We sell and service orchard machinery for fruit growers and contractors. They ask for a remote-controlled tracked rotary tiller, so that nobody has to walk behind a machine under low branches, in dust and exhaust.

1. We expect to sell 400 a year.
2. It tills at least 0.95 m wide and 120 mm deep in one pass. The rotor and its drive must carry 650 N·m, for stony ground.
3. For travel, the blades lift at least 100 mm clear of the ground, with 20 kg of soil clinging to the tiller.
4. At full engine speed it tills at no more than 1.6 km/h and moves between rows at 2.4 km/h or more.
5. The drive to each track must carry 700 N·m. That is where a track slips with the whole weight on it.
6. With its covers shut it is at most 3.2 m long, 1.6 m wide and 1.2 m high. It turns round on a 5 m headland.
7. It weighs less than 1000 kg and presses on the soil with less than 35 kPa on average.
8. Steering, direction, speed and depth work by radio. When the signal is lost or stop is pressed, it must brake and cut the drive to the tiller within 1 s. It must hold on a 25 degree slope with the engine off.
9. It works in dust, mud and rain.
10. It uses the engine that our dealers service: a horizontal single-cylinder diesel of 23.5 kW at 2200 rpm, 102 N·m rated and 115 N·m peak, with its crankshaft crosswise and four M14 feet at 184 x 415 mm. It also uses the rubber track that they stock, 230 mm wide with a 72 mm pitch.
11. Worn blades must come off one at a time with hand tools.
12. The maker is a farm machinery works. Its mill can't take a piece as long as the machine, and large sheets have to be deburred by hand.

**Design reasoning**

**What soil and slope ask of it**

1. *Track pull.* I budget 770 kg. 770 x 9.81 = 7.55 kN, and at the track's 92 mm pitch radius that is 695 N·m, which agrees with the 700 N·m asked. A sum over the pieces comes nearer 930 kg, 50 kg of it ballast, so I check slope and ground pressure at that mass.
2. *Lift.* The tiller is estimated at 140 kg, plus 20 kg of soil, about 0.44 m behind its pivot: 160 x 9.81 x 0.44 = 690 N·m.

**Getting the engine's torque to the rotor**

3. *Mechanical drive, not hydraulic.* Belts (2:1), gears (40:17) and chain (17:13) multiply torque by 6.15. The 115 N·m peak becomes 708 N·m before losses, at 357 rpm when the engine turns at 2200. A pump and motor at about 75% efficiency would leave 530 N·m, short of 650.
4. *Belts from engine to gearbox.* The two shafts are 918 mm apart, too far for a sensible gear train. Three section B belts run from a 150 to a 300 mm pulley. At 17.3 m/s, 23.5 kW is 1.36 kN of pull, or 450 N a belt. The belts also slip when the rotor hits a stone.
5. *Side chain, not a centre gearbox.* A gearbox in the middle of the rotor leaves a strip untilled. A 16B-1 chain outside the right side plate leaves the rotor whole: 14 stations, 76 mm apart, with two blades each, sweep 1.08 m. At 650 N·m the chain pulls 650 / 0.069 = 9.4 kN, against a breaking load of 60 kN. The price is a case that reaches about 180 mm beyond the last blade on the right.

**Lifting a driven tiller**

6. *The tiller swings about its own drive shaft.* A separate linkage would need a jointed shaft that bends with the lift. Here the chain centres stay at 440 mm throughout the 49 degree swing. Fully down, the rotor's axis is 94 mm above ground, so 245 mm blades reach 150 mm deep. Fully up, they clear the ground by 167 mm.
7. *One cylinder on the right.* Its 50 mm bore and 28 mm rod pull 13.5 kN at 10 MPa. The lever is 149 mm with the tiller up and 103 mm with it down, which gives 2.0 and 1.39 kN·m. Four dowels pass this into the right side plate, and a 60 x 3 tube under the hood carries it to the left.

**Two speeds, and steering without a second engine**

8. *Sliding gears.* Low gear reduces 53.8:1 and high gear 28.5:1. An eight-tooth sprocket lays 576 mm a turn, so the speeds are 1.41 and 2.67 km/h.
9. *Steering by letting go of one track.* A motor on each track could turn the machine on the spot, but a 5 m headland doesn't ask for that. A cylinder draws one pinion 10 mm out of its dogs, and the same oil then brakes that track. The machine pivots inside a 4.2 m circle.
10. *Reduction gears sized by slip, not by the engine.* 700 N·m at a sprocket is 78 N·m at the third pinion (17 teeth, module 3). That is 3.05 kN on the teeth and about 140 MPa at the root. The steering pinion (17 teeth, module 4) bears more: 233 N·m, 6.9 kN and about 200 MPa. Case-hardened 16MnCr5 endures about 430 MPa.

**Standing on soft ground**

11. *Four twin wheels a side.* They span 690 mm and straddle the track's guide horns. The idler in front sits on a screw-tensioned fork.
12. *Welded tube frame, with a plate at each axle.* One track's 9.1 kN acts 420 mm off centre. The gearbox's front bolts, 110 mm apart, would see 9.1 x 420 / 110 = 35 kN a pair. A 10 mm plate ties each axle housing to the rear cross member, so those bolts don't stand alone.

**Stopping when nobody is near**

13. *Springs stop it and oil lets it go.* Disc springs open the clutch and spring cylinders set both brakes. Only 5 MPa of oil closes the one and frees the others. One relay feeds every valve coil and the fuel solenoid. Stop, key off, a blown fuse or half a second without radio drops it.
14. *Supply.* A 4 cm³ pump on the engine fills an accumulator and then runs free. Battery, alternator and one sealed control box do the rest. The main loom follows the right rail, away from the belts and silencer on the left.

**How it is made at 400 a year**

- Frame and tiller: sawn tube and laser-cut plate, MAG welded. This needs jigs but no dies.
- Wheel bearing seats: bored after welding, so that weld distortion doesn't reach them. The frame, 1.5 m long, goes to a horizontal borer.
- Gearbox case, axle housings, wheels, idlers, sprockets: sand-cast iron with draft, machined only at seats, faces, holes and treads.
- Gears: turned, hobbed and case-hardened. Teeth that slide into mesh are pointed at the entering end.
- Change-gear shafts: hexagon bar, which drives the gears without keys.
- Blades: drop forged and hardened, each held by one M10 bolt.
- Covers: 1.2 mm steel, drawn in separate panels because they curve both ways. Edges are dressed by hand.
- Ballast: two flat steel bars, 100 x 40 x 800 mm, sawn and drilled.
- Bought: engine, clutch, brakes, tracks, belts, chain, bearings, seals, hydraulics, actuators, lamps and switches.

**Assembly and service**

1. Weld, bore and paint the frame; fit wheels and idler forks.
2. Build the gearbox on the bench, with gears through the top hatch and shafts through the walls. Add brakes and sprockets.
3. Bolt it to the frame and lever the tracks on with the idlers drawn back. Bolt the ballast bars to the bumper.
4. Fit valves, engine, pump, battery, alternator and belts, then the control box.
5. Slide on the cross tubes. Offer up hood, left plate, rotor and flap; add the right plate, chain and case.
6. Pin the lift cylinder, then fit cowl and bonnet.

For service the bonnet tips forward on a gas stay. The engine slides back in its slotted bed for new belts.

**Check against the brief**

- Width and depth: met, 1.08 m and 150 mm. The flap floats to about 135 mm deep; beyond that its rods run out of travel and it drags in the tilled soil.
- Rotor 650 N·m: the chain won't break, at 9.4 of 60 kN. Its wear and fatigue on 13 teeth aren't shown; they have to be worked out, and may call for a 16B-2. To deliver 650 N·m, the drive must be 92% efficient at the engine's peak, with nothing left for the tracks. Belts at 95%, two gear meshes and the chain at 98% each give 89%, or 633 N·m, so it can only come in short bursts, from the flywheel; to be tested. A steady 650 N·m, at the engine's rated 102 N·m, needs 16% more reduction in the take-off gears or the chain. In the belts it would also slow travel to 2.3 km/h, below the 2.4 asked. The bearing behind the top chain wheel is estimated at 1600 h under that load.
- Blade clearance: met, 167 mm, with torque to spare at both ends of the lift.
- Speeds: met, 1.41 and 2.67 km/h without slip.
- Track drive 700 N·m: met by the gears, not shown for the half shafts. At 930 kg a track slips at 9.12 kN x 92 mm = 839 N·m, and at the limit of 1000 kg at 9.81 kN x 92 mm = 903 N·m, which the gears also bear, at about 260 MPa. The 9.81 kN also bends the half shaft's 38 mm neck at the outer bearing, 114 mm from the sprocket's middle: 1.12 kN·m or 208 MPa before notches. Its fatigue has to be worked out before release. Nothing guards the gears if a track jams solid in low gear. The engine could then put 115 x 53.8 = 6.2 kN·m on it, nearly nine times the 700 N·m, and teeth would break. This stays open: the track drive needs a torque limiter, set above 903 N·m at the sprocket, which isn't in the model yet.
- Size: met, 2.9 x 1.41 x 1.07 m. Headland: met, 4.2 m.
- Mass: 770 kg budgeted without the ballast, about 930 kg by the sum with it. That leaves about 70 kg for fuel, oil and water; to be weighed.
- Ground pressure: met, 9.12 kN / (2 x 0.23 x 0.69 m²) = 29 kPa at 930 kg, and 31 kPa at the limit of 1000 kg.
- Stop within 1 s: to be tested. Without radio, half of it passes before the relay drops. The rotor has no brake and coasts down if it is out of the soil. Its blades could then cut someone, so the control box closes the clutch only with direction and range both in mesh and at least one track's dogs engaged, but for a brief touch when a shift meets tooth on tooth. It reads the gears from the push rods' feedback, and takes a track's dogs as engaged when their steering coil is off. The track brakes then stop the rotor too, through the gearbox, in a time to be tested, at the price that it can't run while the machine stands.
- Radio: steering, direction, speed and depth each have an actuator that the control box drives. A hand transmitter with levers for steering and speed, switches for direction, range and depth, and a stop button comes in the box. It isn't in the model yet, its make is still to be chosen, and the whole is to be tested.
- Slope: each brake needs 177 N·m at 930 kg, or 191 N·m at the limit of 1000 kg, and has 350. Grip on wet ground is to be tested, and so is whether it tips back when it stands nose uphill with the tiller raised. Without ballast it would: with 20 kg of soil on the raised tiller, I estimate the centre of gravity 165 mm ahead of the rearmost wheels' axles and 425 mm above ground, which tips at 21 degrees. Two steel bars of 25 kg each on the front bumper bring it to 230 and 415 mm, or 29 degrees. The price is a front that touches where the ground rises at once by more than 16 degrees.
- Dust, mud and rain: lip seals guard wheels, axles and rotor drive; to be tested.
- Engine, track and single blades: met, with M14 feet at 184 x 415 mm, a 230 mm track of 72 mm pitch and one M10 bolt a blade.
- Volume and shop limits: open. The hours for eight machines a week have to be summed, and the works asked whether it has the borer for the frame.

design.py (build123d, millimetres) builds the pieces and their assembly, and ends with product, the parts list, where each made piece names the folder of its shop programs. Its other words: bodies: what moves as one, the first standing still; joins: how the copies of a body hold; joints: a tree, each at 0 in the pose drawn; loops: pins that close a linkage; couples: gears, screws, belts and cables; followers: pushed along until they touch; rolls: how it runs on the floor; springs: their two ends; cables: drawn only; order: each copy with the way it comes from, and how far; show: about six seconds of the product at work; along: threaded on before the wire is fixed; bends: pressed aside as the other moves; digs: goes into the ground; yearly: how many are made in a year; spec: the ratings, loads, sizes and flows of such a product; drives: what moves each axis; tools: tool points with their payload. Part 1 of 5:

FILE: design.py
"""Remote-controlled tracked orchard tiller. x to the right, y forward, z up; the tiller is raised."""
import math
from contextlib import contextmanager
from functools import cache

from build123d import *


def polar(centre, r, degrees):
    return (centre[0] + r * math.cos(math.radians(degrees)), centre[1] + r * math.sin(math.radians(degrees)))


def heading(a, b):
    return math.degrees(math.atan2(b[1] - a[1], b[0] - a[0]))


def meet(a, ra, b, rb):
    """The point ra from a and rb from b, on the left of the way from a to b."""
    d = math.dist(a, b)
    return polar(a, ra, heading(a, b) + math.degrees(math.acos((ra * ra + d * d - rb * rb) / (2 * ra * d))))


def ring(centre, d, count, start=45):
    return [polar(centre, d / 2, start + 360 * k / count) for k in range(count)]


def centres(a, b):
    """The centre distance of two gears, each (module, teeth)."""
    return a[0] * (a[1] + b[1]) / 2


def meshed(a, a_at, a_turn, b, b_at):
    """How gear b is turned when its teeth lie in the gaps of gear a."""
    line = heading(a_at, b_at)
    return (line + 180 + 180 / b[1] - (a_turn - line) * a[1] / b[1]) % (360 / b[1])


# ================================================================ sizes
# The transverse axes, as (y, z)
CRANK, INPUT, AXLE, PIVOT, IDLER = (1020, 490), (110, 610), (20, 310), (-240, 450), (1032, 302)
ARM, ARM_DROOP, LIFT_RANGE = 440, 10, (-5, 44)
ROTOR = polar(PIVOT, ARM, 180 + ARM_DROOP)
HINGE, FLAP_RANGE = (-940, 600), 25

# Tracks: rubber, 230 x 72
TRACK_X, TRACK_W, TRACK_PITCH, TRACK_T, TREAD_H, CORD_DEPTH = 420, 230, 72, 18, 18, 12
HORN_X, HORN_H = (18, 36), 26
SPROCKET_TEETH, SPROCKET_R, SPROCKET_W, SPROCKET_HUB = 8, 80, 26, (-28, 27)
WHEEL_R, WHEEL_PITCH, WHEEL_FIRST, IDLER_R = 78, 230, 142, 90
WHEELS = [(WHEEL_FIRST + k * WHEEL_PITCH, TRACK_T + TREAD_H + WHEEL_R) for k in range(4)]
TRACK_LOOP = [(AXLE, SPROCKET_R), (WHEELS[0], WHEEL_R), (WHEELS[-1], WHEEL_R), (IDLER, IDLER_R)]
BARREL_D, BARREL_HALF, WHEEL_HUB = 70, 41, 43  # the bearing housing between twin wheels
WHEEL_SEAT, IDLER_SEAT, IDLER_HALF, WHEEL_SEAL = 16, 7, 30, (32, 52, 7)  # the bearings' inner faces, and the seal outside each
FORK_X, FORK_T, FORK_Y = 42, 10, 915  # idler fork

# Frame
DECK, RAIL, RAIL_X, RAIL_REAR = 285, (40, 60, 3), 235, 110  # DECK: the top of beams and cross members
BUMPER_Y, BUMPER_CORNER = 1510, 40
BALLAST, BALLAST_X, BALLAST_DROP, BALLAST_RISE = (800, 100, 40), (-150, 150), 12, 22  # its bolts lie below the bumper's middle, and its top stays under the nose as the bonnet tips
BEAM, BEAM_Y, HANGER_T = (60, 80, 4), (126, 870), 6
CROSS, CROSS_Y = (60, 60, 4), (310, 730, 1150)
GUIDE, GUIDE_Y, STOP_Y, SLIDER, SLIDER_L = (50, 50, 4.7), (690, 870), 640, 40, 160  # track tensioner
POST, POST_X, BOX_BAR_T = (30, 50, 3), 100, 10
MOUNT_T, MOUNT_BOLTS = 10, [(x, z) for x in (-55, 55) for z in (320, 445)]
CARRIER_X, CARRIER_T, CARRIER_HALF, BELL_R = 288, 10, 82, 48  # a plate ties the end of each axle housing to the frame
CARRIER_RING = [polar((0, 0), 63, a) for a in (-90, -30, 30, 90)]
BED_T, ENGINE_FEET = 10, [(x, y) for x in (-92, 92) for y in (800, 1215)]
TANK_X, TANK_Y, TANK_H, TANK_T, TANK_FLOOR = (-120, 205), (350, 690), 88, 2, 3  # 9 litres
VALVE_AT, VALVE_PAD, VALVE_BOLTS = (158, 600), 15, [(0, -68), (0, 68)]
FILLER_AT, SUCTION_AT, DRAIN_AT = (165, 395), (165, 465), (40, 520)  # on the oil tank
RETURN_PIPE, RETURN_HOLE = (20, 2, 70), 30  # it ends under the oil
ACCUMULATOR_AT, TAB_Z, TAB_T = (-168, 655), 325, 10
SHIELD_X, SHIELD_Z, SHIELD_T = (-200, -52), (700, 885), 1.5  # between silencer and control box
BATTERY, BATTERY_Y, TRAY_T, STRAP_BOLT_X = (242, 175, 190), 1372, 4, 148  # EN 50342 size L2
TRAY_DRAINS, TRAY_DRAIN_D = [(x, BATTERY_Y) for x in (-60, 60)], 70
FUSE_AT, FUSE_BOLTS = (186, 1310), [(186, 1276), (186, 1344)]
RAM_X, RAM_FOOT, RAM_ARM, RAM_ANGLE = RAIL_X, (140, 470), 150, 80  # lift cylinder
RAM_EYE = polar(PIVOT, RAM_ARM, RAM_ANGLE)

# Belt drive: three cogged belts of section B, and one of section XPA for the alternator
DRIVE_BELT, CHARGING_BELT = (17, 11, 15), (13, 10, 12)  # width, height, depth of the groove
BELT_X, CHARGING_X, BELT_SINK = (-226, -245, -264), -207, 3.5
CRANK_PULLEY_D, CLUTCH_PULLEY_D, ALTERNATOR_PULLEY_D = 150, 300, 70
FLYWHEEL_X, FLYWHEEL_R, PULLEY_PCD = (-190, -128), 192, 76
ALTERNATOR, ALTERNATOR_FACE, ALTERNATOR_EARS, ALTERNATOR_SWING = (1307, 575), -178, 76, (-10, 6)  # it swings about its lower ear
JOCKEY, JOCKEY_D, JOCKEY_W, JOCKEY_SLOT, JOCKEY_T = (560, 432), 110, 60, (402, 540), 8  # on the back of the slack run; its slot takes up 50 of belt
JOCKEY_X = RAIL[0] / 2 - RAIL_X

# Transaxle: gears as (module, teeth)
DIRECTION, FORWARD, REVERSER, REVERSE = (3, 24), (3, 38), (3, 20), (3, 33)
LOW_PINION, LOW, HIGH, THIRD_PINION, CENTRAL = (3, 18), (3, 34), (3, 26), (3, 17), (3, 51)
STEER, FINAL, PTO_PINION, PTO_IDLER, PTO_GEAR = (4, 17), (4, 51), (5, 17), (5, 49), (5, 40)
BACKLASH = 0.3
SECOND = polar(INPUT, centres(DIRECTION, FORWARD), -55)
STEERING = polar(AXLE, centres(STEER, FINAL), 28)
THIRD = meet(SECOND, centres(LOW_PINION, LOW), STEERING, centres(THIRD_PINION, CENTRAL))
REVERSING = meet(INPUT, centres(DIRECTION, REVERSER), SECOND, centres(REVERSER, REVERSE))
TAKE_OFF = meet(INPUT, centres(PTO_PINION, PTO_IDLER), PIVOT, centres(PTO_IDLER, PTO_GEAR))
FORK_REACH, GROOVE_D, SHIFT_T, SHIFT_PLAY, SHIFT_RAIL = 72, 44, 12, 0.3, 18
DIRECTION_ROD, RANGE_ROD = polar(INPUT, FORK_REACH, 190), polar(SECOND, FORK_REACH, 10)
PTO_ROD = polar(INPUT, FORK_REACH, 140)
FORK_RAIL, FORK_HUB, STEER_REACH, STEER_RAIL_REACH = 16, (24, 28, 40), 52, 92  # the forks that a push rod or cylinder moves slide on fixed rails
STEER_ROD, STEER_RAIL, DIRECTION_RAIL = polar(STEERING, STEER_REACH, -15), polar(STEERING, STEER_RAIL_REACH, -15), polar(INPUT, 144, 159)
POINT_DEPTH, POINT_START = 1.45, 0.3  # in modules: the V that points the ends of sliding teeth, and how far inside the pitch circle it begins
FORWARD_X, REVERSE_X, LOW_X, PTO_X, FINAL_X, STEER_X = 82, 38, -102, -102, 48, 44  # where each gear's teeth begin
FACE, RANGE_FACE, WIDE_FACE, STEER_FACE, FINAL_FACE, CLUSTER_GAP, DOG_H = 20, 16, 24, 34, 28, 21, 8
DIRECTION_SHIFT, RANGE_SHIFT, PTO_SHIFT, STEER_SHIFT, CLUTCH_SHIFT = FORWARD_X - REVERSE_X, 34, 26, 10, 8
HIGH_X = LOW_X + RANGE_FACE + CLUSTER_GAP + RANGE_SHIFT
HEX, BIG_HEX, HEX_PLAY, HEX_CLIP, CLIP_T = 28, 32, 0.2, 32, 1.5  # shafts; the small hexagon's circlips sit in its corners
ROOM_X, CASE_WALL, CASE_X, CASE_TOP, CASE_FRONT, COVER_T, LID_T = 110, 6, 126, 706, 270, 6, 6  # the case
COVER_X = CASE_X + COVER_T
ROOM = [(254, 682, 14), (-130, 682, 60), (-354, 530, 90), (-354, 370, 70), (-50, 194, 100), (130, 194, 80), (254, 290, 50)]
PANEL, PANEL_T = [(-151, 251, 20), (-50, 193, 100), (130, 193, 80), (255, 289, 50), (255, 520, 12), (-30, 540, 40), (-110, 430, 80)], 14  # the thick wall round each axle
COVER = [(-46, 621), (-46, 690), (256, 690), (256, 296), (112, 296), (100, 345), (75, 400), (75, 500)]
COVER_BOLTS = [(10, 668), (190, 668), (240, 610), (240, 420), (236, 310), (128, 310), (90, 420), (90, 510)]
HATCH = (-88, 88, -118, 226)
LID_BOLTS = [(x, y) for x in (-102, 102) for y in (-134, 54, 242)]
NOSE_BOLTS, AXLE_BOLTS, TRUNNION_BOLTS = ring(INPUT, 100, 4, 70), ring(AXLE, 124, 4), ring(PIVOT, 104, 4)
OIL_FILLER, OIL_LEVEL, OIL_DRAIN = (-135, 618), (-100, 425), (-45, 217)
NOSE_END, CLUTCH_X = 200, (-214, -290)
HOUSING_END, BRAKE_PCD, BRAKE_CAN = 318, 98, (103, 52, 60)  # the brake's cylinder: ahead of the axle, diameter, length
LEVER_Y, LEVER_PIVOT_Z, LEVER_T, KNOB_Z, KNOB_D = 57, 790, 8, 1052, 38
LEVER_SWING = round(math.degrees(math.atan(PTO_SHIFT / (LEVER_PIVOT_Z - PTO_ROD[1]))), 1)
STAND_T, DETENT_R, DETENT_HOLE, DETENT_BALL, WIPER_D = 12, 55, 6, 8, 30

# Tiller
PLATE_X, PLATE_T, SHEET_T = 620, 8, 3
HOOD_REAR, HOOD_RISE, HOOD_R, HOOD_FALL, HOOD_TOP, HOOD_LIP = (-926, 626), 52, 127, 16, 484, 30
HOOD_KNEE = polar(HOOD_REAR, 130, HOOD_RISE)
HOOD_FRONT = polar(HOOD_KNEE, HOOD_TOP, -HOOD_FALL)
HOOD_BOLTS = [(-902, 619), (-840, 676), *(polar(polar(HOOD_KNEE, 23, -90 - HOOD_FALL), 98 + 118 * k, -HOOD_FALL) for k in range(4))]
SIDE_PLATE = [(-1014, 474, 12), (-952, 602, 60), (-847, 735, 130), (-146, 534, 105), (-146, 372, 90), (-716, 263, 90), (-783, 381, 40)]
TORSION_AT, TORSION_TUBE = (-405, 522), (60, 3)  # under the hood's front edge, it carries the lift across to the left side
CASE_R, CASE_DEPTH, GASKET_T, PILLAR_IN = 88, 92, 1.6, 89  # the gasket is 2 thick, and is squeezed by a fifth
PILLARS = [polar(PIVOT, s, 180 + ARM_DROOP) for s in (PILLAR_IN, ARM - PILLAR_IN)]
CHAIN_PITCH, CHAIN_ROLLER, CHAIN_X, CHAIN_LINKS, TOP_TEETH, BOTTOM_TEETH = 25.4, 15.88, 672, 50, 13, 17  # ISO 606 16B-1
TENSIONER = polar(polar(PIVOT, 190, 180 + ARM_DROOP), 8, 90 + ARM_DROOP)
CHAIN_FILLER = polar(PIVOT, 290, 180 + ARM_DROOP)
HUB_X, TUBE_D, FLANGE_D, FLANGE_PCD, FLANGE_T = (138.5, RAM_X - 7.5), 60, 128, 104, 15  # the cross tubes
ROTOR_D, ROTOR_HALF, ROTOR_FLANGE_T, HOUSING_PCD = 70, 536, 12, 128
END_BEARING_BOLTS = ring(ROTOR, 144, 2, 112)  # UCFL208
BLADE_STATIONS, BLADE_PITCH, BLADE_STAGGER, BLADE_FIRST = 14, 76, 77, 236
BLADE_W, BLADE_T, BLADE_ROOT, BLADE_KNEE, BLADE_BOLT = 32, 8, 40, 104, 66  # IT245: 245 to the tip
BLADE_SWEEP, BLADE_SWEEP_R, BLADE_BEND, BLADE_BEND_R, BLADE_TIP = 64, 96, 58, 34, 38
SOCKET, SOCKET_END = (16, 40, 3.5), 92
KNUCKLE, FLAP_HALF, FLAP_SIDE = (22, 2.8), 613, 36
FLAP_START = polar(HINGE, KNUCKLE[0] / 2, 94)
FLAP_VALLEY = polar(FLAP_START, 250, 184)
FLAP_RISE = 158
FLAP_EDGE = polar(FLAP_VALLEY, 106, FLAP_RISE)
FLAP_LIP = polar(FLAP_EDGE, FLAP_SIDE, 254)
STRUT_X, STRUT_EYE, SWIVEL, LUG_GAP, LUG_T = 432, (-1250, 678), (-922, 750), 56, 8
STRUT_D, STRUT_L, SWIVEL_SIDE, LONG_COIL, SHORT_COIL = 16, 422, 30, (38, 262), 50
COIL_D, LONG_WIRE, SHORT_WIRE = 28, 3.5, 4.5
STRUT_SPAN, STRUT_ANGLE = math.dist(STRUT_EYE, SWIVEL), heading(STRUT_EYE, SWIVEL)
STRUT_CLIPS = (LONG_COIL[0] - 5, STRUT_SPAN + SWIVEL_SIDE / 2 + SHORT_COIL + 5)
STRUT_HOLES = (*STRUT_CLIPS, *(STRUT_CLIPS[0] + more for more in (15, 30)))  # the spare ones press the flap down harder

# Standard parts: thread -> pitch, across flats, head height, nut height; bearing -> bore, outside, width, inner ring
METRIC = {4: (0.7, 7, 2.8, 3.2), 5: (0.8, 8, 3.5, 4.7), 6: (1, 10, 4, 5.2), 8: (1.25, 13, 5.3, 6.8), 10: (1.5, 16, 6.4, 8.4), 12: (1.75, 18, 7.5, 10.8), 14: (2, 21, 8.8, 12.8), 16: (2, 24, 10, 14.8), 20: (2.5, 30, 12.5, 18)}
BEARINGS = {6205: (25, 52, 15, 33.6), 6206: (30, 62, 16, 41), 6208: (40, 80, 18, 52), 6210: (50, 90, 20, 62.5), 6305: (25, 62, 17, 36.6), 6307: (35, 80, 21, 49.5)}
KEYS = {28: (8, 7, 40, 4), 35: (10, 8, 50, 5), 38: (10, 8, 50, 5), 45: (14, 9, 50, 5.5)}  # DIN 6885 A by shaft: width, height, length, depth in the shaft
GROOVES = {20: 19, 25: 23.9, 30: 28.6, 32: 30.3, 38: 36}  # DIN 471 by shaft
SLIP, PRESS, TIGHT = 0.04, 0.015, 0.04  # what a slip fit takes off the shaft; the interference of a ball bearing's seat (m5, N7); that of a bush or pin
RELIEF = 6  # behind an M20 thread


# ================================================================ sketches and features
ADD, CUT, KEEP = Mode.ADD, Mode.SUBTRACT, Mode.INTERSECT


def upright(face):
    return face if face.normal_at().Z > 0 else -face


def outline(points, radius=0):
    """A face from its corners, rounded by radius, or by a third number at a corner."""
    corners, runs = [Vector(p[0], p[1]) for p in points], []
    for k, p in enumerate(points):
        r, here = p[2] if len(p) > 2 else radius, corners[k]
        back, on = (corners[k - 1] - here).normalized(), (corners[(k + 1) % len(points)] - here).normalized()
        half = math.radians(back.get_angle(on)) / 2
        reach = r / math.tan(half)
        runs.append((here + back * reach, here + (back + on).normalized() * (r / math.sin(half) - r), here + on * reach) if r else (here,))
    edges = []
    for run, following in zip(runs, runs[1:] + runs[:1]):
        edges += [Edge.make_three_point_arc(*run)] if len(run) > 1 else []
        edges += [Edge.make_line(run[-1], following[0])] if (run[-1] - following[0]).length > 1e-6 else []
    return upright(Face(Wire(edges)))


def disc(d, at=(0, 0)):
    return Face(Wire.make_circle(d / 2, Plane((*at, 0))))


def oblong(x0, x1, y0, y1, radius=0):
    return outline([(x0, y0), (x1, y0), (x1, y1), (x0, y1)], radius)


def hexagon(across_flats, turn=0):
    return outline(ring((0, 0), across_flats / math.cos(math.pi / 6), 6, turn))


def arc_slot(centre, r, start, end, width):
    arc = Edge.make_three_point_arc(*(polar(centre, r, a) for a in (start, (start + end) / 2, end)))
    return upright(Face(Wire([arc]).offset_2d(width / 2)))


def beside(points, t):
    """The line that runs t to the left of a polyline; a third number is a corner's radius, which follows."""
    ways = [heading(a, b) for a, b in zip(points, points[1:])]
    moved = []
    for p, before, after in zip(points, ways[:1] + ways, ways + ways[-1:]):
        turn = (after - before + 180) % 360 - 180
        moved.append((*polar(p, t / math.cos(math.radians(turn / 2)), before + turn / 2 + 90), *(r - t * math.copysign(1, turn) for r in p[2:])))
    return moved


def strip(points, t):
    """The section of a bent sheet whose metal lies to the left of a polyline (to the right if t is negative)."""
    return outline(points + beside(points, t)[::-1])


def wraps(wheels):
    """For a band round wheels (centre, radius), anticlockwise: where it meets and leaves each, in degrees. A wheel on its back has a negative radius."""
    leave = [heading(a, b) - math.degrees(math.acos((ra - rb) / math.dist(a, b))) for (a, ra), (b, rb) in zip(wheels, wheels[1:] + wheels[:1])]
    return [(leave[k - 1], leave[k - 1] + (leave[k] - leave[k - 1]) % math.copysign(360, r)) for k, (_, r) in enumerate(wheels)]


def band(wheels, grow=0):
    """The face inside a band that lies round wheels, grow further out."""
    arcs = [[polar(c, r + grow, a) for a in (on, (on + off) / 2, off)] for (c, r), (on, off) in zip(wheels, wraps(wheels))]
    edges = [edge for arc, after in zip(arcs, arcs[1:] + arcs[:1]) for edge in (Edge.make_three_point_arc(*arc), Edge.make_line(arc[2], after[0]))]
    return upright(Face(Wire(edges)))


def stations(wheels, grow, count, start):
    """Evenly spaced places on a band, the first at the angle start on the first wheel: each a point and the outward angle."""
    legs, turns = [], wraps(wheels)
    for k, ((c, r), (on, off)) in enumerate(zip(wheels, turns)):
        c2, r2 = wheels[(k + 1) % len(wheels)]
        a, b = polar(c, r + grow, off), polar(c2, r2 + grow, off)
        legs.append((math.radians(off - on) * (r + grow), lambda f, c=c, r=r, on=on, off=off: (polar(c, r + grow, on + f * (off - on)), on + f * (off - on))))
        legs.append((math.dist(a, b), lambda f, a=a, b=b, off=off: ((a[0] + f * (b[0] - a[0]), a[1] + f * (b[1] - a[1])), off)))
    total, places = sum(length for length, _ in legs), []
    for k in range(count):
        s = (math.radians((start - turns[0][0]) % 360) * (wheels[0][1] + grow) + total * k / count) % total
        for length, at in legs:
            if s <= length:
                places.append(at(s / length))
                break
            s -= length
    return places


def gear_face(module, teeth):
    """Involute teeth of 20 degrees, the first on +X."""
    pitch = module * teeth / 2
    base, tip, root = pitch * math.cos(math.radians(20)), pitch + module, pitch - 1.25 * module

    def half(r):
        roll = lambda a: math.tan(a) - a
        return math.degrees((math.pi * module / 2 - BACKLASH / 2) / 2 / pitch + roll(math.radians(20)) - roll(math.acos(min(base / r, 1))))

    blend = root + 0.45 * module  # where the hob's root fillet ends
    radii = [max(base, blend) + (tip - max(base, blend)) * f for f in (0, 0.08, 0.3, 0.62, 1)]
    corner = [(r, half(blend) + math.degrees(out * module / r)) for r, out in ((root, 0.34), (root + 0.12 * module, 0.145), (blend, 0))]
    edges, o = [], (0, 0)
    for turn in (360 * k / teeth for k in range(teeth)):
        up, down = ([polar(o, r, turn + side * half(r)) for r in radii] for side in (-1, 1))
        foot, heel = ([polar(o, r, turn + side * a) for r, a in corner] for side in (-1, 1))
        edges += [Edge.make_three_point_arc(*foot), Edge.make_spline(up), Edge.make_three_point_arc(up[-1], polar(o, tip, turn), down[-1]), Edge.make_spline(down), Edge.make_three_point_arc(*heel)]
        edges += [Edge.make_line(foot[-1], up[0]), Edge.make_line(down[0], heel[-1])] if blend < base else []
        edges.append(Edge.make_three_point_arc(heel[0], polar(o, root, turn + 180 / teeth), polar(o, root, turn + 360 / teeth - corner[0][1])))
    return upright(Face(Wire(edges)))


def pad(face, z0, z1, mode=ADD, plane=Plane.XY, taper=0):
    """Extrudes one face or several from z0 to z1 on a plane."""
    faces = [plane.offset(z0) * f for f in (face if isinstance(face, list) else [face])]
    way = plane.z_dir * (z1 - z0)
    add([Solid.extrude_taper(f if z1 > z0 else -f, way, taper) if taper else Solid.extrude(f, way) for f in faces], mode=mode)


def spin(profile, mode=ADD, plane=Plane.XY):
    """Revolves a profile of (radius, z) about a plane's normal."""
    revolve(plane.location * (Plane.XZ * outline(profile)), Axis(plane.origin, plane.z_dir), mode=mode)


def block(x0, x1, y0, y1, z0, z1, radius=0, mode=ADD):
    pad(oblong(x0, x1, y0, y1, radius), z0, z1, mode)


def rod(a, b, d, mode=ADD):
    way = Vector(b) - Vector(a)
    add(Solid.make_cylinder(d / 2, way.length, Plane(a, z_dir=way)), mode=mode)


def holes(points, d, z0, z1, plane=Plane.XY):
    pad([disc(d, p) for p in points], z0, z1, CUT, plane)


def blind(at, way, d, depth, pitch=None):
    """A tapped blind hole: the thread, the core three pitches deeper, the drill's point."""
    pitch = pitch or METRIC[d][0]
    core, floor = round(d - pitch, 1) / 2, depth + 3 * pitch
    spin([(0, -1), (d / 2, -1), (d / 2, depth), (core, depth), (core, floor), (0, floor + core * math.tan(math.radians(20)))], CUT, Plane(at, z_dir=way))


def stepped(z, *steps, bore=0, lead=1):
    """The profile of a turned piece from z: (diameter, end) one after another, chamfered at both ends."""
    points = []
    for d, end in steps:
        points += [(d / 2, z), (d / 2, end)]
        z = end
    (r0, z0), (r1, z1) = points[0], points[-1]
    return [(bore / 2, z0), (r0 - lead, z0), (r0, z0 + lead), *points[1:-1], (r1, z1 - lead), (r1 - lead, z1), (bore / 2, z1)]


def bored(z, *steps, lead=0.6):
    """The profile of a through bore from z, with a lead-in at both mouths."""
    points = []
    for d, end in steps:
        points += [(d / 2, z), (d / 2, end)]
        z = end
    (r0, z0), (r1, z1) = points[0], points[-1]
    return [(0, z0), (r0 + lead, z0), (r0, z0 + lead), *points[1:-1], (r1, z1 - lead), (r1 + lead, z1), (0, z1)]


def clip_thickness(shaft):
    return 1.75 if shaft > 35 else CLIP_T if shaft > 25 else 1.2


def groove_width(shaft):
    return 1.85 if shaft > 25 else 1.5  # the widths of the grooving tools


def clip_groove(shaft, z):
    """The groove of a circlip that lies from z upward."""
    r, play = GROOVES[shaft] / 2, (groove_width(shaft) - clip_thickness(shaft)) / 2
    spin([(r, z - play), (shaft, z - play), (shaft, z - play + groove_width(shaft)), (r, z - play + groove_width(shaft))], CUT)


def key_face(shaft):
    width, _, length, _ = KEYS[shaft]
    return oblong(-width / 2, width / 2, -length / 2, length / 2, width / 2)


def key_seat(shaft, z, twin=False):
    """twin: a second key lies opposite the first."""
    for side in (1, -1)[:1 + twin]:
        pad(Pos(0, z) * key_face(shaft), side * (shaft / 2 - KEYS[shaft][3]), side * shaft, CUT, Plane.YZ)


def keyway_top(shaft):
    return shaft / 2 + KEYS[shaft][1] - KEYS[shaft][3] + 0.3


def keyway(shaft, z0, z1, twin=False):
    block(-keyway_top(shaft) * twin, keyway_top(shaft), -KEYS[shaft][0] / 2, KEYS[shaft][0] / 2, z0, z1, mode=CUT)


def plate(face, t, *drilled):
    """A flat piece: its outline, and (points, diameter) for each kind of hole."""
    with BuildPart() as part:
        pad(face, 0, t)
        for points, d in drilled:
            holes(points, d, 0, t)
    return part.part


def box_tube(section, length, start=0, end=0):
    """Rectangular tube along z, with its ends mitred across the width."""
    w, h, t = section
    slopes = [math.tan(math.radians(a)) * w for a in (start, end)]
    with BuildPart() as part:
        pad(oblong(-w / 2, w / 2, -h / 2, h / 2, 1.5 * t), -w, length + w)
        pad(oblong(t - w / 2, w / 2 - t, t - h / 2, h / 2 - t, 0.5 * t), -w, length + w, CUT)
        pad(outline([(-w, -slopes[0]), (w, slopes[0]), (w, length + slopes[1]), (-w, length - slopes[1])]), -h, h, KEEP, Plane.XZ)
    return part.part


def pipe(d, wall_t, length):
    return plate(disc(d), length, ([(0, 0)], d - 2 * wall_t))


def turned(profile):
    with BuildPart() as part:
        spin(profile)
    return part.part


def sleeve(bore, outside, length):
    return plate(disc(outside), length, ([(0, 0)], bore))


# ================================================================ standard parts
def hex_head(across_flats, z0, z1):
    r, edge = across_flats / 2, across_flats * 0.062
    pad(hexagon(across_flats), z0, z1)
    spin([(0, z0), (r, z0), (r * 1.16, z0 + edge), (r * 1.16, z1 - edge), (r, z1), (0, z1)], KEEP)


def make_bolt(d, length):
    with BuildPart() as part:
        hex_head(METRIC[d][1], 0, METRIC[d][2])
        spin([(0, 0), (d / 2, 0), (d / 2, 0.6 - length), (d / 2 - 0.6, -length), (0, -length)])
    return part.part


def make_nut(d, collar=0.0):
    _, flats, _, high = METRIC[d]
    with BuildPart() as part:
        hex_head(flats, 0, high)
        if collar:
            spin([(0, high), (flats * 0.47, high), (flats * 0.4, high + collar), (0, high + collar)])
        holes([(0, 0)], d, 0, 2 * high)
    return part.part


def make_lock_nut(d):
    return make_nut(d, max(0.3 * d, 1.8))


def make_pan_screw(d, length, head, high):
    with BuildPart() as part:
        spin([(0, high), (head * 0.3, high), (head / 2, high * 0.45), (head / 2, 0), (d / 2, 0), (d / 2, 0.15 * d - length), (0.35 * d, -length), (0, -length)])
        block(-head * 0.25, head * 0.25, -0.1 * d, 0.1 * d, high * 0.4, high, mode=CUT)
        block(-0.1 * d, 0.1 * d, -head * 0.25, head * 0.25, high * 0.4, high, mode=CUT)
    return part.part


def make_tapping_screw(d, length):
    head, high = 1.9 * d, 0.83 * d
    with BuildPart() as part:
        spin([(0, high), (head * 0.33, high), (head / 2, high * 0.55), (head / 2, 0), (d / 2, 0), (d / 2, 0.8 * d - length), (0.1 * d, -length), (0, -length)])
        block(-head * 0.25, head * 0.25, -0.1 * d, 0.1 * d, high * 0.4, high, mode=CUT)
        block(-0.1 * d, 0.1 * d, -head * 0.25, head * 0.25, high * 0.4, high, mode=CUT)
    return part.part


def make_threaded_rod(d, length):
    return turned(stepped(-length, (d, 0), lead=0.6))


def make_inner_ring(number):
    bore, _, width, shoulder = BEARINGS[number]
    return sleeve(bore, shoulder, width)


def make_outer_ring(number):
    _, outside, width, shoulder = BEARINGS[number]
    return turned(stepped(0, (outside, width), bore=shoulder + 0.6, lead=0.3))


def make_circlip(shaft):
    groove = GROOVES[shaft]
    with BuildPart() as part:
        pad(disc(groove + 0.2 * shaft), 0, clip_thickness(shaft))
        block(0, groove / 2 + 0.1 * shaft + 2, -5.5, 5.5, 0, clip_thickness(shaft), 1.5)
        holes([(0, 0)], groove, 0, clip_thickness(shaft))
        block(0, shaft, -1.5, 1.5, 0, clip_thickness(shaft), mode=CUT)
    return part.part


def make_key(shaft):
    """It stands on the floor of its seat, at x = 0."""
    with BuildPart() as part:
        pad(key_face(shaft), 0, KEYS[shaft][1], plane=Plane.YZ)
    return part.part


def make_lip_seal(shaft, outside, width):
    r, big = shaft / 2, outside / 2
    return turned([(r + 2, 0), (big, 0), (big, width), (big - 2, width), (big - 2, 2), (r + 3, 2), (r + 3, width - 2), (r, width - 2), (r, width - 4)])


def make_sealing_cap(outside, width):
    big = outside / 2
    return turned([(0, 0), (big, 0), (big, width), (big - 2, width), (big - 2, 2), (0, 2)])


def make_bush(bore, outside, length):
    """Free sizes: pressed in, its bore closes to the nominal one."""
    return sleeve(bore + TIGHT, outside + TIGHT, length)


def make_dowel(d, length):
    return turned(stepped(0, (d, length), lead=d / 10))


def make_plug():
    """M20 x 1.5 oil plug."""
    with BuildPart() as part:
        hex_head(24, 3, 12)
        spin(stepped(-14, (20, 0), (30, 3), lead=0.6))
    return part.part


def make_breather():
    """M20 x 1.5 filler cap with a vent."""
    with BuildPart() as part:
        spin([(0, -14), (9.4, -14), (10, -13.4), (10, 0), (20, 0, 1), (20, 22, 6), (0, 22)])
        holes(ring((0, 0), 46, 8), 10, 4, 22)
    return part.part


def make_dipstick_cap():
    with BuildPart() as part:
        add(make_breather())
        pad(disc(5), -85, -14)
    return part.part


# ================================================================ frame
def make_rail():
    return box_tube(RAIL, BUMPER_Y - BUMPER_CORNER - RAIL_REAR, 0, 22.5)


def make_bumper_corner():
    return box_tube(RAIL, BUMPER_CORNER * math.sqrt(2), -22.5, 22.5)


def make_bumper():
    middle = RAIL_X - BUMPER_CORNER
    with BuildPart() as part:
        add(box_tube(RAIL, 2 * middle, -22.5, 22.5))
        for x in BALLAST_X:
            rod((-RAIL[0], BALLAST_DROP, middle + x), (RAIL[0], BALLAST_DROP, middle + x), 17.5, CUT)
    return part.part


def make_ballast_bar():
    length, high, t = BALLAST
    return plate(oblong(-length / 2, length / 2, BALLAST_RISE - high, BALLAST_RISE), t, ([(x, 0) for x in BALLAST_X], 17.5))


def make_cross_member():
    return box_tube(CROSS, 2 * TRACK_X - BEAM[0])


def make_front_cross_member():
    return box_tube(CROSS, 2 * RAIL_X + RAIL[0])


def make_track_beam():
    return box_tube(BEAM, BEAM_Y[1] - BEAM_Y[0])


def make_hanger():
    high = DECK - 12 - WHEELS[0][1]
    return plate(outline([(-42, 8, 3), (42, 8, 3), (28, 70, 60), (28, high, 12), (-28, high, 12), (-28, 70, 60)]), HANGER_T, ([(0, 0)], BARREL_D))


def make_guide_tube():
    return box_tube(GUIDE, GUIDE_Y[1] - GUIDE_Y[0])


def make_tensioner_stop():
    return plate(oblong(-GUIDE[0] / 2, GUIDE[0] / 2, -GUIDE[1] / 2, GUIDE[1] / 2, 3), FORK_T, ([(0, 0)], 22))


def make_mount_plate():
    half = POST_X + POST[0] / 2 + 8
    return plate(oblong(-half, half, DECK - CROSS[1] + 10, 480, 10), MOUNT_T, (MOUNT_BOLTS, 13.5))


def make_axle_carrier():
    """The rear cross member passes through it, and the axle housing slides into its jaws from behind."""
    (y, z), cross, middle, jaw, hole = AXLE, CROSS_Y[0], DECK - CROSS[1] / 2, BELL_R + 0.5, CROSS[0] / 2 + 0.2
    with BuildPart() as part:
        pad(outline([(y - 18, z - CARRIER_HALF, 10), (y + 130, z - CARRIER_HALF, 100), (cross - 40, middle - 58, 40), (cross + 58, middle - 58, 24),
                     (cross + 58, middle + 58, 24), (cross - 30, middle + 58, 100), (y + 45, z + CARRIER_HALF, 60), (y - 18, z + CARRIER_HALF, 10)]), 0, CARRIER_T)
        pad(oblong(y - 100, y + jaw, z - jaw, z + jaw, jaw), 0, CARRIER_T, CUT)
        pad(oblong(cross - hole, cross + hole, middle - hole, middle + hole, 6), 0, CARRIER_T, CUT)
        pad(band([((y + 128, z - 18), 36), ((cross - 84, middle + 16), 28)]), 0, CARRIER_T, CUT)
        holes([(y + u, z + v) for u, v in CARRIER_RING], 13.5, 0, CARRIER_T)
    return part.part


def post_height():
    return roof(0, CROSS_Y[0] - 5, (SKIN_T + ROOF_PLATE_T) * math.hypot(1, ROOF_FALL))[2] - DECK


def make_post():
    return box_tube((POST[1], POST[0], POST[2]), post_height(), 0, -math.degrees(math.atan(ROOF_FALL)))


BOX_BAR_HOLES = [(-POST_X, 0), (POST_X, 0)]


def make_box_bar():
    half = POST_X + POST[0] / 2
    return plate(oblong(-half, half, -11, 11, 3), BOX_BAR_T, (BOX_BAR_HOLES, 6))


def make_heat_shield():
    return plate(oblong(*SHIELD_X, *SHIELD_Z, 12), SHIELD_T)


def make_cable_tie():
    """Round the rail and the two cables that lie on it."""
    x, top = RAIL[0] / 2, RAIL[1]
    inside = [(-x, 0, 4.5), (x, 0, 4.5), (x, top, 4.5), (13, top + 9, 4), (-13, top + 9, 4), (-x, top, 4.5)]
    with BuildPart() as part:
        pad(outline(grown(inside, 1.5)), -3.8, 3.8)
        pad(outline(inside), -3.8, 3.8, CUT)
    return part.part


def make_engine_bed():
    with BuildPart() as part:
        pad(oblong(-120, 120, CROSS_Y[1] - 20, 1245, 12), 0, BED_T)
        pad(oblong(-60, 60, 850, 1090, 30), 0, BED_T, CUT)
        pad([oblong(x - 7.75, x + 7.75, y - 26, y + 8, 7.75) for x, y in ENGINE_FEET], 0, BED_T, CUT)  # the engine slides back to take new belts
    return part.part


def make_battery_tray():
    return plate(oblong(-RAIL_X, RAIL_X, 1260, 1468, 6), TRAY_T, ([(x, BATTERY_Y) for x in (-STRAP_BOLT_X, STRAP_BOLT_X)], 9), (TRAY_DRAINS, TRAY_DRAIN_D), (FUSE_BOLTS, 6.6))


def make_battery_stop():
    return plate(oblong(-90, 90, 0, 20), TRAY_T)


STRAP_X = BATTERY[0] / 2 + 0.3
STRAP_LINE = [(-STRAP_X - 41, 0), (-STRAP_X, 0, 6), (-STRAP_X, BATTERY[2], 3), (STRAP_X, BATTERY[2], 3), (STRAP_X, 0, 6), (STRAP_X + 41, 0)]


def make_battery_strap():
    with BuildPart() as part:
        pad(strip(STRAP_LINE, 3), -15, 15, plane=Plane.XZ)
        holes([(-STRAP_BOLT_X, 0), (STRAP_BOLT_X, 0)], 9, 0, 3)
    return part.part


def make_alternator_bracket():
    y, z = ALTERNATOR
    pivot, swing = (y, z - ALTERNATOR_EARS), [90 + a for a in ALTERNATOR_SWING]
    with BuildPart() as part:
        pad(outline([(y - 40, DECK), (y + 40, DECK), (y + 60, z, 60), (y + 48, z + 96, 16), (y - 36, z + 96, 16), (y - 54, z, 60)]), 0, 8)
        pad(band([(polar(pivot, ALTERNATOR_EARS, a), 29) for a in swing]), 0, 8, CUT)
        holes([pivot], 11, 0, 8)
        pad(arc_slot(pivot, 2 * ALTERNATOR_EARS, *swing, 11), 0, 8, CUT)  # it takes up 25 of belt
    return part.part


def make_jockey_bracket():
    y, (low, high) = JOCKEY[0], JOCKEY_SLOT
    with BuildPart() as part:
        pad(outline([(y - 38, DECK + 15, 4), (y + 38, DECK + 15, 4), (y + 24, high + 26, 20), (y - 24, high + 26, 20)]), 0, JOCKEY_T)
        pad(band([((y, low), 8.5), ((y, high), 8.5)]), 0, JOCKEY_T, CUT)
    return part.part


def make_accumulator_tab():
    """Tapped M20 x 1.5."""
    x, y = ACCUMULATOR_AT
    return plate(outline([(JOCKEY_X, y - 26), (x + 22, y - 20, 18), (x + 22, y + 20, 18), (JOCKEY_X, y + 26)]), TAB_T, ([ACCUMULATOR_AT], 20))


def make_ram_lug():
    y, z = RAM_FOOT
    back, front = CROSS_Y[0] - CROSS[0] / 2, CROSS_Y[0] + 20  # its foot stands on the cross member
    return plate(outline([(RAIL_REAR + 4, DECK + 10, 4), (back - 10, DECK + 10, 6), (back, DECK), (front, DECK), (front, DECK + RAIL[1], 10), (y + 20, z + 26, 20), (RAIL_REAR + 4, z + 26, 22)]), 10, ([RAM_FOOT], 20))


def make_tank_floor():
    return plate(oblong(TANK_X[0] - 8, TANK_X[1] + 8, CROSS_Y[0] + 24, CROSS_Y[1] - 22, 4), TANK_FLOOR, ([DRAIN_AT], 22))


def make_oil_tank():
    """The top of the tank, with its four walls folded down."""
    (x0, x1), (y0, y1), t = TANK_X, TANK_Y, TANK_T
    with BuildPart() as part:
        pad(strip([(x0, 0), (x0, TANK_H, 2 * t), (x1, TANK_H, 2 * t), (x1, 0)], -t), -y0 - 2 * t - 1, -y1 + 2 * t + 1, plane=Plane.XZ)
        pad(strip([(y0, 0), (y0, TANK_H, 2 * t), (y1, TANK_H, 2 * t), (y1, 0)], -t), x0 + 2 * t + 1, x1 - 2 * t - 1, plane=Plane.YZ)
        holes([FILLER_AT, SUCTION_AT], 22, 0, TANK_H)
        holes([VALVE_AT], RETURN_HOLE, 0, TANK_H)
    return part.part


def make_tank_corner():
    return plate(outline([(0, 0), (16, 0), (16, 2), (2, 2), (2, 16), (0, 16)]), TANK_H - 2 * TANK_T)


def make_tank_socket():
    """Tapped M20 x 1.5."""
    return turned(stepped(0, (35, 20), bore=20))


def make_valve_pad():
    return plate(oblong(-35, 35, -85, 85, 6), VALVE_PAD, (VALVE_BOLTS, 10), ([(0, 0)], 16))


def make_return_pipe():
    return pipe(*RETURN_PIPE)


# ================================================================ running gear
@cache
def make_track():
    half, pitch_line = TRACK_W / 2, band(TRACK_LOOP, CORD_DEPTH).outer_wire().length
    count = round(pitch_line / TRACK_PITCH)
    places = [Pos(*p) * Rot(0, 0, a) for p, a in stations(TRACK_LOOP, CORD_DEPTH, 2 * count, 180 + FINAL_TURN)]
    skin, inside = TRACK_T - CORD_DEPTH, -CORD_DEPTH
    tread = outline([(skin - 4, -22), (skin + TREAD_H + 2, -12), (skin + TREAD_H + 2, 12), (skin - 4, 22)])
    horn = outline([(inside + 3, -17), (inside + 3, 17), (inside - HORN_H, 7), (inside - HORN_H, -7)])
    with BuildPart() as part:
        pad(band(TRACK_LOOP, TRACK_T), -half, half)
        pad(band(TRACK_LOOP), -half, half, CUT)
        pad([at * tread for at in places[::2]], -half, -HORN_X[0] - 2)
        pad([at * tread for at in places[1::2]], HORN_X[0] + 2, half)
        pad([at * horn for at in places[1::2]], *HORN_X)
        pad([at * horn for at in places[1::2]], -HORN_X[1], -HORN_X[0])
        pad([at * oblong(inside - 4, skin + 4, -20, 20) for at in places[::2]], -16, 16, CUT)
        pad(band(TRACK_LOOP, TRACK_T + TREAD_H), -half, half, KEEP)
    return part.part


def road_wheel_casting(stock=0):
    """From the hub's inner face; the mould parts at the web."""
    r, hub = WHEEL_R, WHEEL_HUB
    return [(0, -stock), (16.5 + stock, -stock), (16.5 + stock * 1.1, 2), (28, 2.5 + stock / 4), (29, 8, 3), (r - 9, 8, 3), (r - 8, 0, 0.5), (r + stock * 0.9, 0), (r + stock * 1.1, 12), (r + stock * 0.7, hub),
            (r - 7, hub, 0.5), (r - 9, 16, 4), (31, 16, 4), (26, hub + stock), (0, hub + stock)]


WHEEL_TREAD = stepped(0, (2 * WHEEL_R, WHEEL_HUB), lead=0.5)  # turned, with both edges broken


def make_road_wheel():
    with BuildPart() as part:
        spin(road_wheel_casting())
        spin(WHEEL_TREAD, KEEP)
        spin(bored(0, (22, WHEEL_HUB)), CUT)
    return part.part


BARREL_END, BARREL_SEAT = BARREL_HALF - 1.5, WHEEL_SEAT - 0.2


def make_wheel_barrel():
    """Its seats are bored to H7 after welding; the outer rings float in them."""
    with BuildPart() as part:
        spin(stepped(-BARREL_END, (BARREL_D, BARREL_END)))
        spin(bored(-BARREL_END, (52, -BARREL_SEAT), (46, BARREL_SEAT), (52, BARREL_END)), CUT)
    return part.part


def make_wheel_spindle():
    seat, thread = WHEEL_SEAT, BARREL_HALF + WHEEL_HUB - RELIEF
    steps = [(20, -thread - RELIEF), (16.5, -thread), (22 - SLIP, 0.5 - BARREL_HALF), (25 + PRESS, -seat), (32, seat), (25 + PRESS, BARREL_HALF - 0.5), (22 - SLIP, thread), (16.5, thread + RELIEF), (20, thread + 32)]
    return turned(stepped(-thread - 32, *steps, lead=1.6))


def seal_sleeve(length):
    """It is clamped against an inner ring, and the seal's lip runs on it."""
    return turned(stepped(0, (WHEEL_SEAL[0], length), bore=25.1, lead=0.5))


def make_wheel_spacer():
    return seal_sleeve(BARREL_HALF - WHEEL_SEAT - BEARINGS[6205][2])


def idler_casting(stock=0):
    half = [(0, IDLER_HALF + stock), (34, IDLER_HALF + stock), (36, 5, 5), (IDLER_R - 13, 5, 4), (IDLER_R - 12, 15), (IDLER_R + stock * 0.8, 15)]
    return [*half, (IDLER_R + stock * 1.1, 0), *((p[0], -p[1], *p[2:]) for p in half[::-1])]


IDLER_BORE = bored(-IDLER_HALF, (52 - PRESS, -IDLER_SEAT), (46, IDLER_SEAT), (52 - PRESS, IDLER_HALF))


def make_idler():
    with BuildPart() as part:
        spin(idler_casting())
        spin(IDLER_BORE, CUT)
    return part.part


def make_idler_axle():
    flat = FORK_X
    return turned(stepped(-78, (20, -flat - RELIEF), (16.5, -flat), (25, -IDLER_SEAT), (32, IDLER_SEAT), (25, flat), (16.5, flat + RELIEF), (20, 78), lead=1.6))


def make_idler_spacer():
    return seal_sleeve(FORK_X - IDLER_SEAT - BEARINGS[6205][2])


def make_fork_cheek():
    y, z = IDLER
    middle = DECK + GUIDE[1] / 2
    with BuildPart() as part:
        pad(outline([(FORK_Y + FORK_T, middle - 28), (y + 30, z - 28, 12), (y + 30, z + 28, 12), (FORK_Y + FORK_T, middle + 28)]), 0, FORK_T)
        pad(oblong(y - 10.5, y + 60, z - 10.5, z + 10.5, 10.5), 0, FORK_T, CUT)
    return part.part


def make_fork_back():
    return plate(oblong(-FORK_X - FORK_T - 6, FORK_X + FORK_T + 6, -32, 32, 4), FORK_T)


def make_fork_slider():
    with BuildPart() as part:
        block(-SLIDER / 2, SLIDER / 2, -SLIDER / 2, SLIDER / 2, 0, SLIDER_L, 3)
        blind((0, 0, 0), (0, 0, 1), 20, 38)
    return part.part


def sprocket_face(shrink=0):
    tooth = [(SPROCKET_R - shrink, -12, 3), (SPROCKET_R + 19 - shrink, -4 + shrink / 2, 4), (SPROCKET_R + 19 - shrink, 4 - shrink / 2, 4), (SPROCKET_R - shrink, 12, 3)]
    return outline([(*polar((0, 0), r, 360 * k / SPROCKET_TEETH + a), corner) for k in range(SPROCKET_TEETH) for r, a, corner in tooth])


def sprocket_casting(stock=0):
    z0, z1 = SPROCKET_HUB
    with BuildPart() as part:
        for side in (1, -1):
            add(Solid.make_loft([sprocket_face().outer_wire(), Pos(0, 0, side * SPROCKET_W / 2) * sprocket_face(0.5).outer_wire()]))
        spin([(0, z0 - stock), (33 + stock, z0 - stock), (33 + stock * 1.2, -15), (38, -12), (SPROCKET_R - 0.25, -12), (SPROCKET_R, 0), (SPROCKET_R - 0.25, 12), (38, 12), (33 + stock * 1.2, 15), (33 + stock, z1 + stock), (0, z1 + stock)])
    return part.part


def make_track_sprocket():
    with BuildPart() as part:
        add(sprocket_casting())
        spin(bored(SPROCKET_HUB[0], (38, SPROCKET_HUB[1])), CUT)
        keyway(38, *SPROCKET_HUB, twin=True)
    return part.part


def make_end_washer():
    return plate(disc(56), 6, ([(0, 0)], 13.5))


# ================================================================ transaxle
# How each shaft is turned as drawn, so that the teeth mesh; a gear that slides into mesh is broached to suit.
INPUT_TURN = 0
SECOND_TURN = meshed(DIRECTION, INPUT, INPUT_TURN, FORWARD, SECOND)
THIRD_TURN = meshed(LOW_PINION, SECOND, SECOND_TURN, LOW, THIRD)
CENTRAL_TURN = meshed(THIRD_PINION, THIRD, THIRD_TURN, CENTRAL, STEERING)
FINAL_TURN = meshed(STEER, STEERING, CENTRAL_TURN + 60, FINAL, AXLE)
REVERSER_TURN = meshed(DIRECTION, INPUT, INPUT_TURN, REVERSER, REVERSING)
REVERSE_TURN = meshed(REVERSER, REVERSING, REVERSER_TURN, REVERSE, SECOND)
HIGH_TURN = meshed(HIGH, SECOND, SECOND_TURN, HIGH, THIRD)
TAKE_OFF_TURN = meshed(PTO_PINION, INPUT, INPUT_TURN, PTO_IDLER, TAKE_OFF)
CROSS_TURN = meshed(PTO_IDLER, TAKE_OFF, TAKE_OFF_TURN, PTO_GEAR, PIVOT)
GROOVE_W = SHIFT_T + 2 * SHIFT_PLAY
DOG_X = WIDE_FACE / 2 + 0.5  # the tips of a steering pinion's dogs
STEER_GROOVE = STEER_X - 6 - GROOVE_W
HUB_END = 100  # of a final gear, against its bearing

# The holes in the case's side walls: (centres, diameter, how they are finished), for the left and the right wall
BOTH_WALLS = [([SECOND, THIRD], 52, "bore"), ([PIVOT], 62 - PRESS, "bore"), ([AXLE], 100, "bore"), ([STEERING], 30, "bore"), ([REVERSING], 20, "ream"), ([TAKE_OFF], 25, "ream"), ([PTO_ROD], SHIFT_RAIL + 0.5, "drill"),
              ([STEER_RAIL, DIRECTION_RAIL], FORK_RAIL, "ream"), (COVER_BOLTS, 8, "tap"), (TRUNNION_BOLTS, 10, "tap"), (AXLE_BOLTS, 12, "tap"), ([STEER_ROD], 24, "fine tap")]
WALLS = {-1: BOTH_WALLS + [([INPUT], 76, "bore"), ([RANGE_ROD], SHIFT_RAIL + 0.5, "drill"), (NOSE_BOLTS, 10, "tap")],
         1: BOTH_WALLS + [([INPUT], 62 - PRESS, "bore"), ([DIRECTION_ROD, RANGE_ROD], 24, "fine tap"), ([OIL_FILLER, OIL_LEVEL, OIL_DRAIN], 20, "fine tap")]}
WALL_DEPTH = 26


def grown(corners, by):
    """An anticlockwise polygon with rounded corners, made larger all round."""
    return beside([corners[-1][:2], *corners, corners[0][:2]], -by)[1:-1]


def drafted(corners, half, draft=1.2):
    """A body on both sides of the parting at x = 0, which narrows toward its ends."""
    ends = grown(corners, -half * math.tan(math.radians(draft)))
    wires = [(Plane.YZ.offset(x) * outline(c)).outer_wire() for x, c in ((-half, ends), (0, corners), (half, ends))]
    return Solid.make_loft(wires, ruled=True)


def case_outside(stock=0):
    """The casting before its room is cored out."""
    wall_x = ROOM_X + CASE_WALL
    with BuildPart() as part:
        add(drafted(grown(ROOM, CASE_WALL), wall_x))
        add(drafted([(259, CASE_TOP + 5, 6), (-152, CASE_TOP + 5, 6), (-152, 640, 6), (259, 640, 6)], wall_x))
        add(drafted([(CASE_FRONT + 4, 470, 6), (240, 470, 6), (240, 296, 6), (CASE_FRONT + 4, 296, 6)], 80))
        for side in (1, -1):
            bosses = [outline(COVER, 12), disc(154, AXLE), disc(134, PIVOT), disc(56, TAKE_OFF)] + [disc(42, p) for p in (OIL_FILLER, OIL_LEVEL, OIL_DRAIN) if side > 0]
            pad(outline(PANEL), side * (wall_x - 1), side * (ROOM_X + PANEL_T), plane=Plane.YZ, taper=2)
            pad(bosses, side * (wall_x - 1), side * (CASE_X + stock), plane=Plane.YZ, taper=2)
    return part.part


def case_room():
    """The core: the room for the gears, and the hatch over it."""
    x0, x1, y0, y1 = HATCH
    with BuildPart() as part:
        add(drafted(ROOM, ROOM_X))
        fillet([e for e in part.edges() if abs(abs(e.center().X) - ROOM_X) < 0.01], 5)
        block(x0, x1, y0, y1, 660, CASE_TOP + 45, 14)
        for side in (1, -1):
            pad(disc(134, PIVOT), side * (ROOM_X + 1), side * (ROOM_X - 5), CUT, Plane.YZ, taper=20)
    return part.part

@cache
def make_transaxle_case():
    with BuildPart() as part:
        add(case_outside())
        add(case_room(), mode=CUT)
        block(-200, 200, -400, CASE_FRONT, 0, CASE_TOP, mode=KEEP)
        for side, rows in WALLS.items():
            pad([disc(d, p) for points, d, _ in rows for p in points], side * CASE_X, side * (CASE_X - WALL_DEPTH), CUT, Plane.YZ)
        holes(MOUNT_BOLTS, 12, -CASE_FRONT, WALL_DEPTH - CASE_FRONT, Plane.XZ)
        for x, y in LID_BOLTS:
            blind((x, y, CASE_TOP), (0, 0, -1), 8, 18)
    return part.part


RECESS_D, RECESS_DEPTH, RECESSES = 44, 1, {-1: [SECOND, THIRD], 1: [SECOND, THIRD, INPUT]}  # the covers hold the outer rings, and clear the inner ones


def cover_plate(side):
    own = {-1: [([INPUT], 77), (NOSE_BOLTS, 11), ([STEER_ROD], 25), ([PTO_ROD, RANGE_ROD], WIPER_D)], 1: [([STEER_ROD, DIRECTION_ROD, RANGE_ROD], 25), ([PTO_ROD], WIPER_D)]}
    return plate(outline(COVER, 12), COVER_T, (COVER_BOLTS, 9), *own[side])


def cover(side):
    inside = 0 if side > 0 else COVER_T
    with BuildPart() as part:
        add(cover_plate(side))
        holes(RECESSES[side], RECESS_D, inside, inside + side * RECESS_DEPTH)
    return part.part


def make_left_cover():
    return cover(-1)


def make_right_cover():
    return cover(1)


def make_case_lid():
    with BuildPart() as part:
        block(-116, 116, -148, 256, 0, LID_T, 8)
        holes(LID_BOLTS, 9, 0, LID_T)
        block(-20, 36, LEVER_Y + 7, LEVER_Y + 9 + LEVER_T, 0, LID_T, 2, CUT)
    return part.part


def make_lever_stand():
    high = LEVER_PIVOT_Z - CASE_TOP - LID_T
    return plate(outline([(-40, 0), (40, 0), (18, high + 18, 12), (-18, high + 18, 12)]), STAND_T, ([(0, high)], 10.5), ([(0, high - DETENT_R)], 12))


DETENTS = [polar((0, 0), DETENT_R, -90 - turn) for turn in (0, LEVER_SWING)]  # engaged, and out of mesh


def make_lever_blade():
    reach = LEVER_PIVOT_Z - PTO_ROD[1]
    with BuildPart() as part:
        half = [(14, -reach - 12, 5), (14, -72, 10), (22, -DETENT_R, 10), (22, 20, 10), (14, 62, 5)]
        pad(outline(half + mirrored(half)), 0, LEVER_T)
        holes([(0, 0)], 10.5, 0, LEVER_T)
        holes(DETENTS, DETENT_HOLE, 0, LEVER_T)
        pad(oblong(-4.2, 4.2, -reach - 30, -reach + 8, 4.2), 0, LEVER_T, CUT)
    return part.part


def make_lever_seal():
    """It covers the slot in the lid, up to the stand at y = 0; the blade bends its tongue aside."""
    notch = -LEVER_T - 0.2
    return plate(outline([(-32, -22, 3), (48, -22, 3), (48, 0), (14.2, 0), (14.2, notch + 1), (36, notch + 1), (36, notch), (-14.2, notch), (-14.2, 0), (-32, 0)]), 2)


def make_detent_plunger():
    with BuildPart() as part:
        spin(stepped(0, (12, 26), lead=0.6))
        holes([(0, 0)], DETENT_BALL + 0.1, 0, 10)
        pad(hexagon(6), 21, 26, CUT)
    return part.part


def make_detent_ball():
    with BuildPart() as part:
        Sphere(DETENT_BALL / 2)
    return part.part


def make_lever_stem():
    top = KNOB_Z - LEVER_PIVOT_Z
    return turned(stepped(20, (16, top - 25), (7.7, top - 22), (10, top), lead=1))


def make_knob():
    """DIN 319 ball knob, M10."""
    with BuildPart() as part:
        Sphere(KNOB_D / 2)
        block(-20, 20, -20, 20, -30, -16.6, mode=CUT)
        holes([(0, 0)], 10, -20, 3)
    return part.part


# ---- gears: each is turned as a blank, then broached or bored, hobbed, pointed where it slides into mesh, and case-hardened
def tip_d(gear):
    return gear[0] * (gear[1] + 2)


def point_teeth(gear, z, way):
    """A V of 90 degrees through each gap brings the teeth to an edge on the face at z, which looks up (1) or down (-1)."""
    module, teeth = gear
    wide, start = POINT_DEPTH * module + 0.1, module * (teeth / 2 - POINT_START)
    across_gap = Plane((start, 0, z), x_dir=(0, way, 0), z_dir=(1, 0, 0))
    flank = [(0, 0.1 - wide), (wide, 0.1), (0, 0.1)]
    vee_cut = Solid.extrude(across_gap * outline([*flank[:2], (-wide, 0.1)]), (2 * module, 0, 0))
    run_out = Solid.revolve(across_gap * outline(flank), 180, Axis((start, 0, 0), (0, 0, way)))
    cutter = vee_cut + run_out
    add([Rot(0, 0, 360 * (k + 0.5) / teeth) * cutter for k in range(teeth)], mode=CUT)


def gear_piece(blank, teeth, hexed=0, clock=0, lightened=0, pointed=()):
    """blank: the turned profile; teeth: (gear, z0, z1) for each row; hexed: the shaft's size; lightened: the circle of six 40 mm holes; pointed: (gear, z, way) for each entering face."""
    with BuildPart() as part:
        spin(blank)
        for gear, z0, z1 in teeth:
            pad(disc(tip_d(gear) + 2).cut(gear_face(*gear)).faces(), z0, z1, CUT)
        for end in pointed:
            point_teeth(*end)
        if hexed:
            pad(hexagon(hexed + HEX_PLAY, clock), -100, 100, CUT)
        if lightened:
            holes(ring((0, 0), lightened, 6, 30), 40, -100, 100)
    return part.part


def blank(z, *steps, bore):
    points = [(bore / 2, z)]
    for d, end in steps:
        points += [(d / 2, z), (d / 2, end)]
        z = end
    return [*points, (bore / 2, z)]


DOG_RING, DOG_GAP = (44, 56), 76  # three dogs of 44 degrees in gaps of 76 drop in while the gear turns
IDLER_HUB, TAKE_OFF_HUB, CLUSTER_W = (-6, 32), (-3, 52), 2 * RANGE_FACE + CLUSTER_GAP
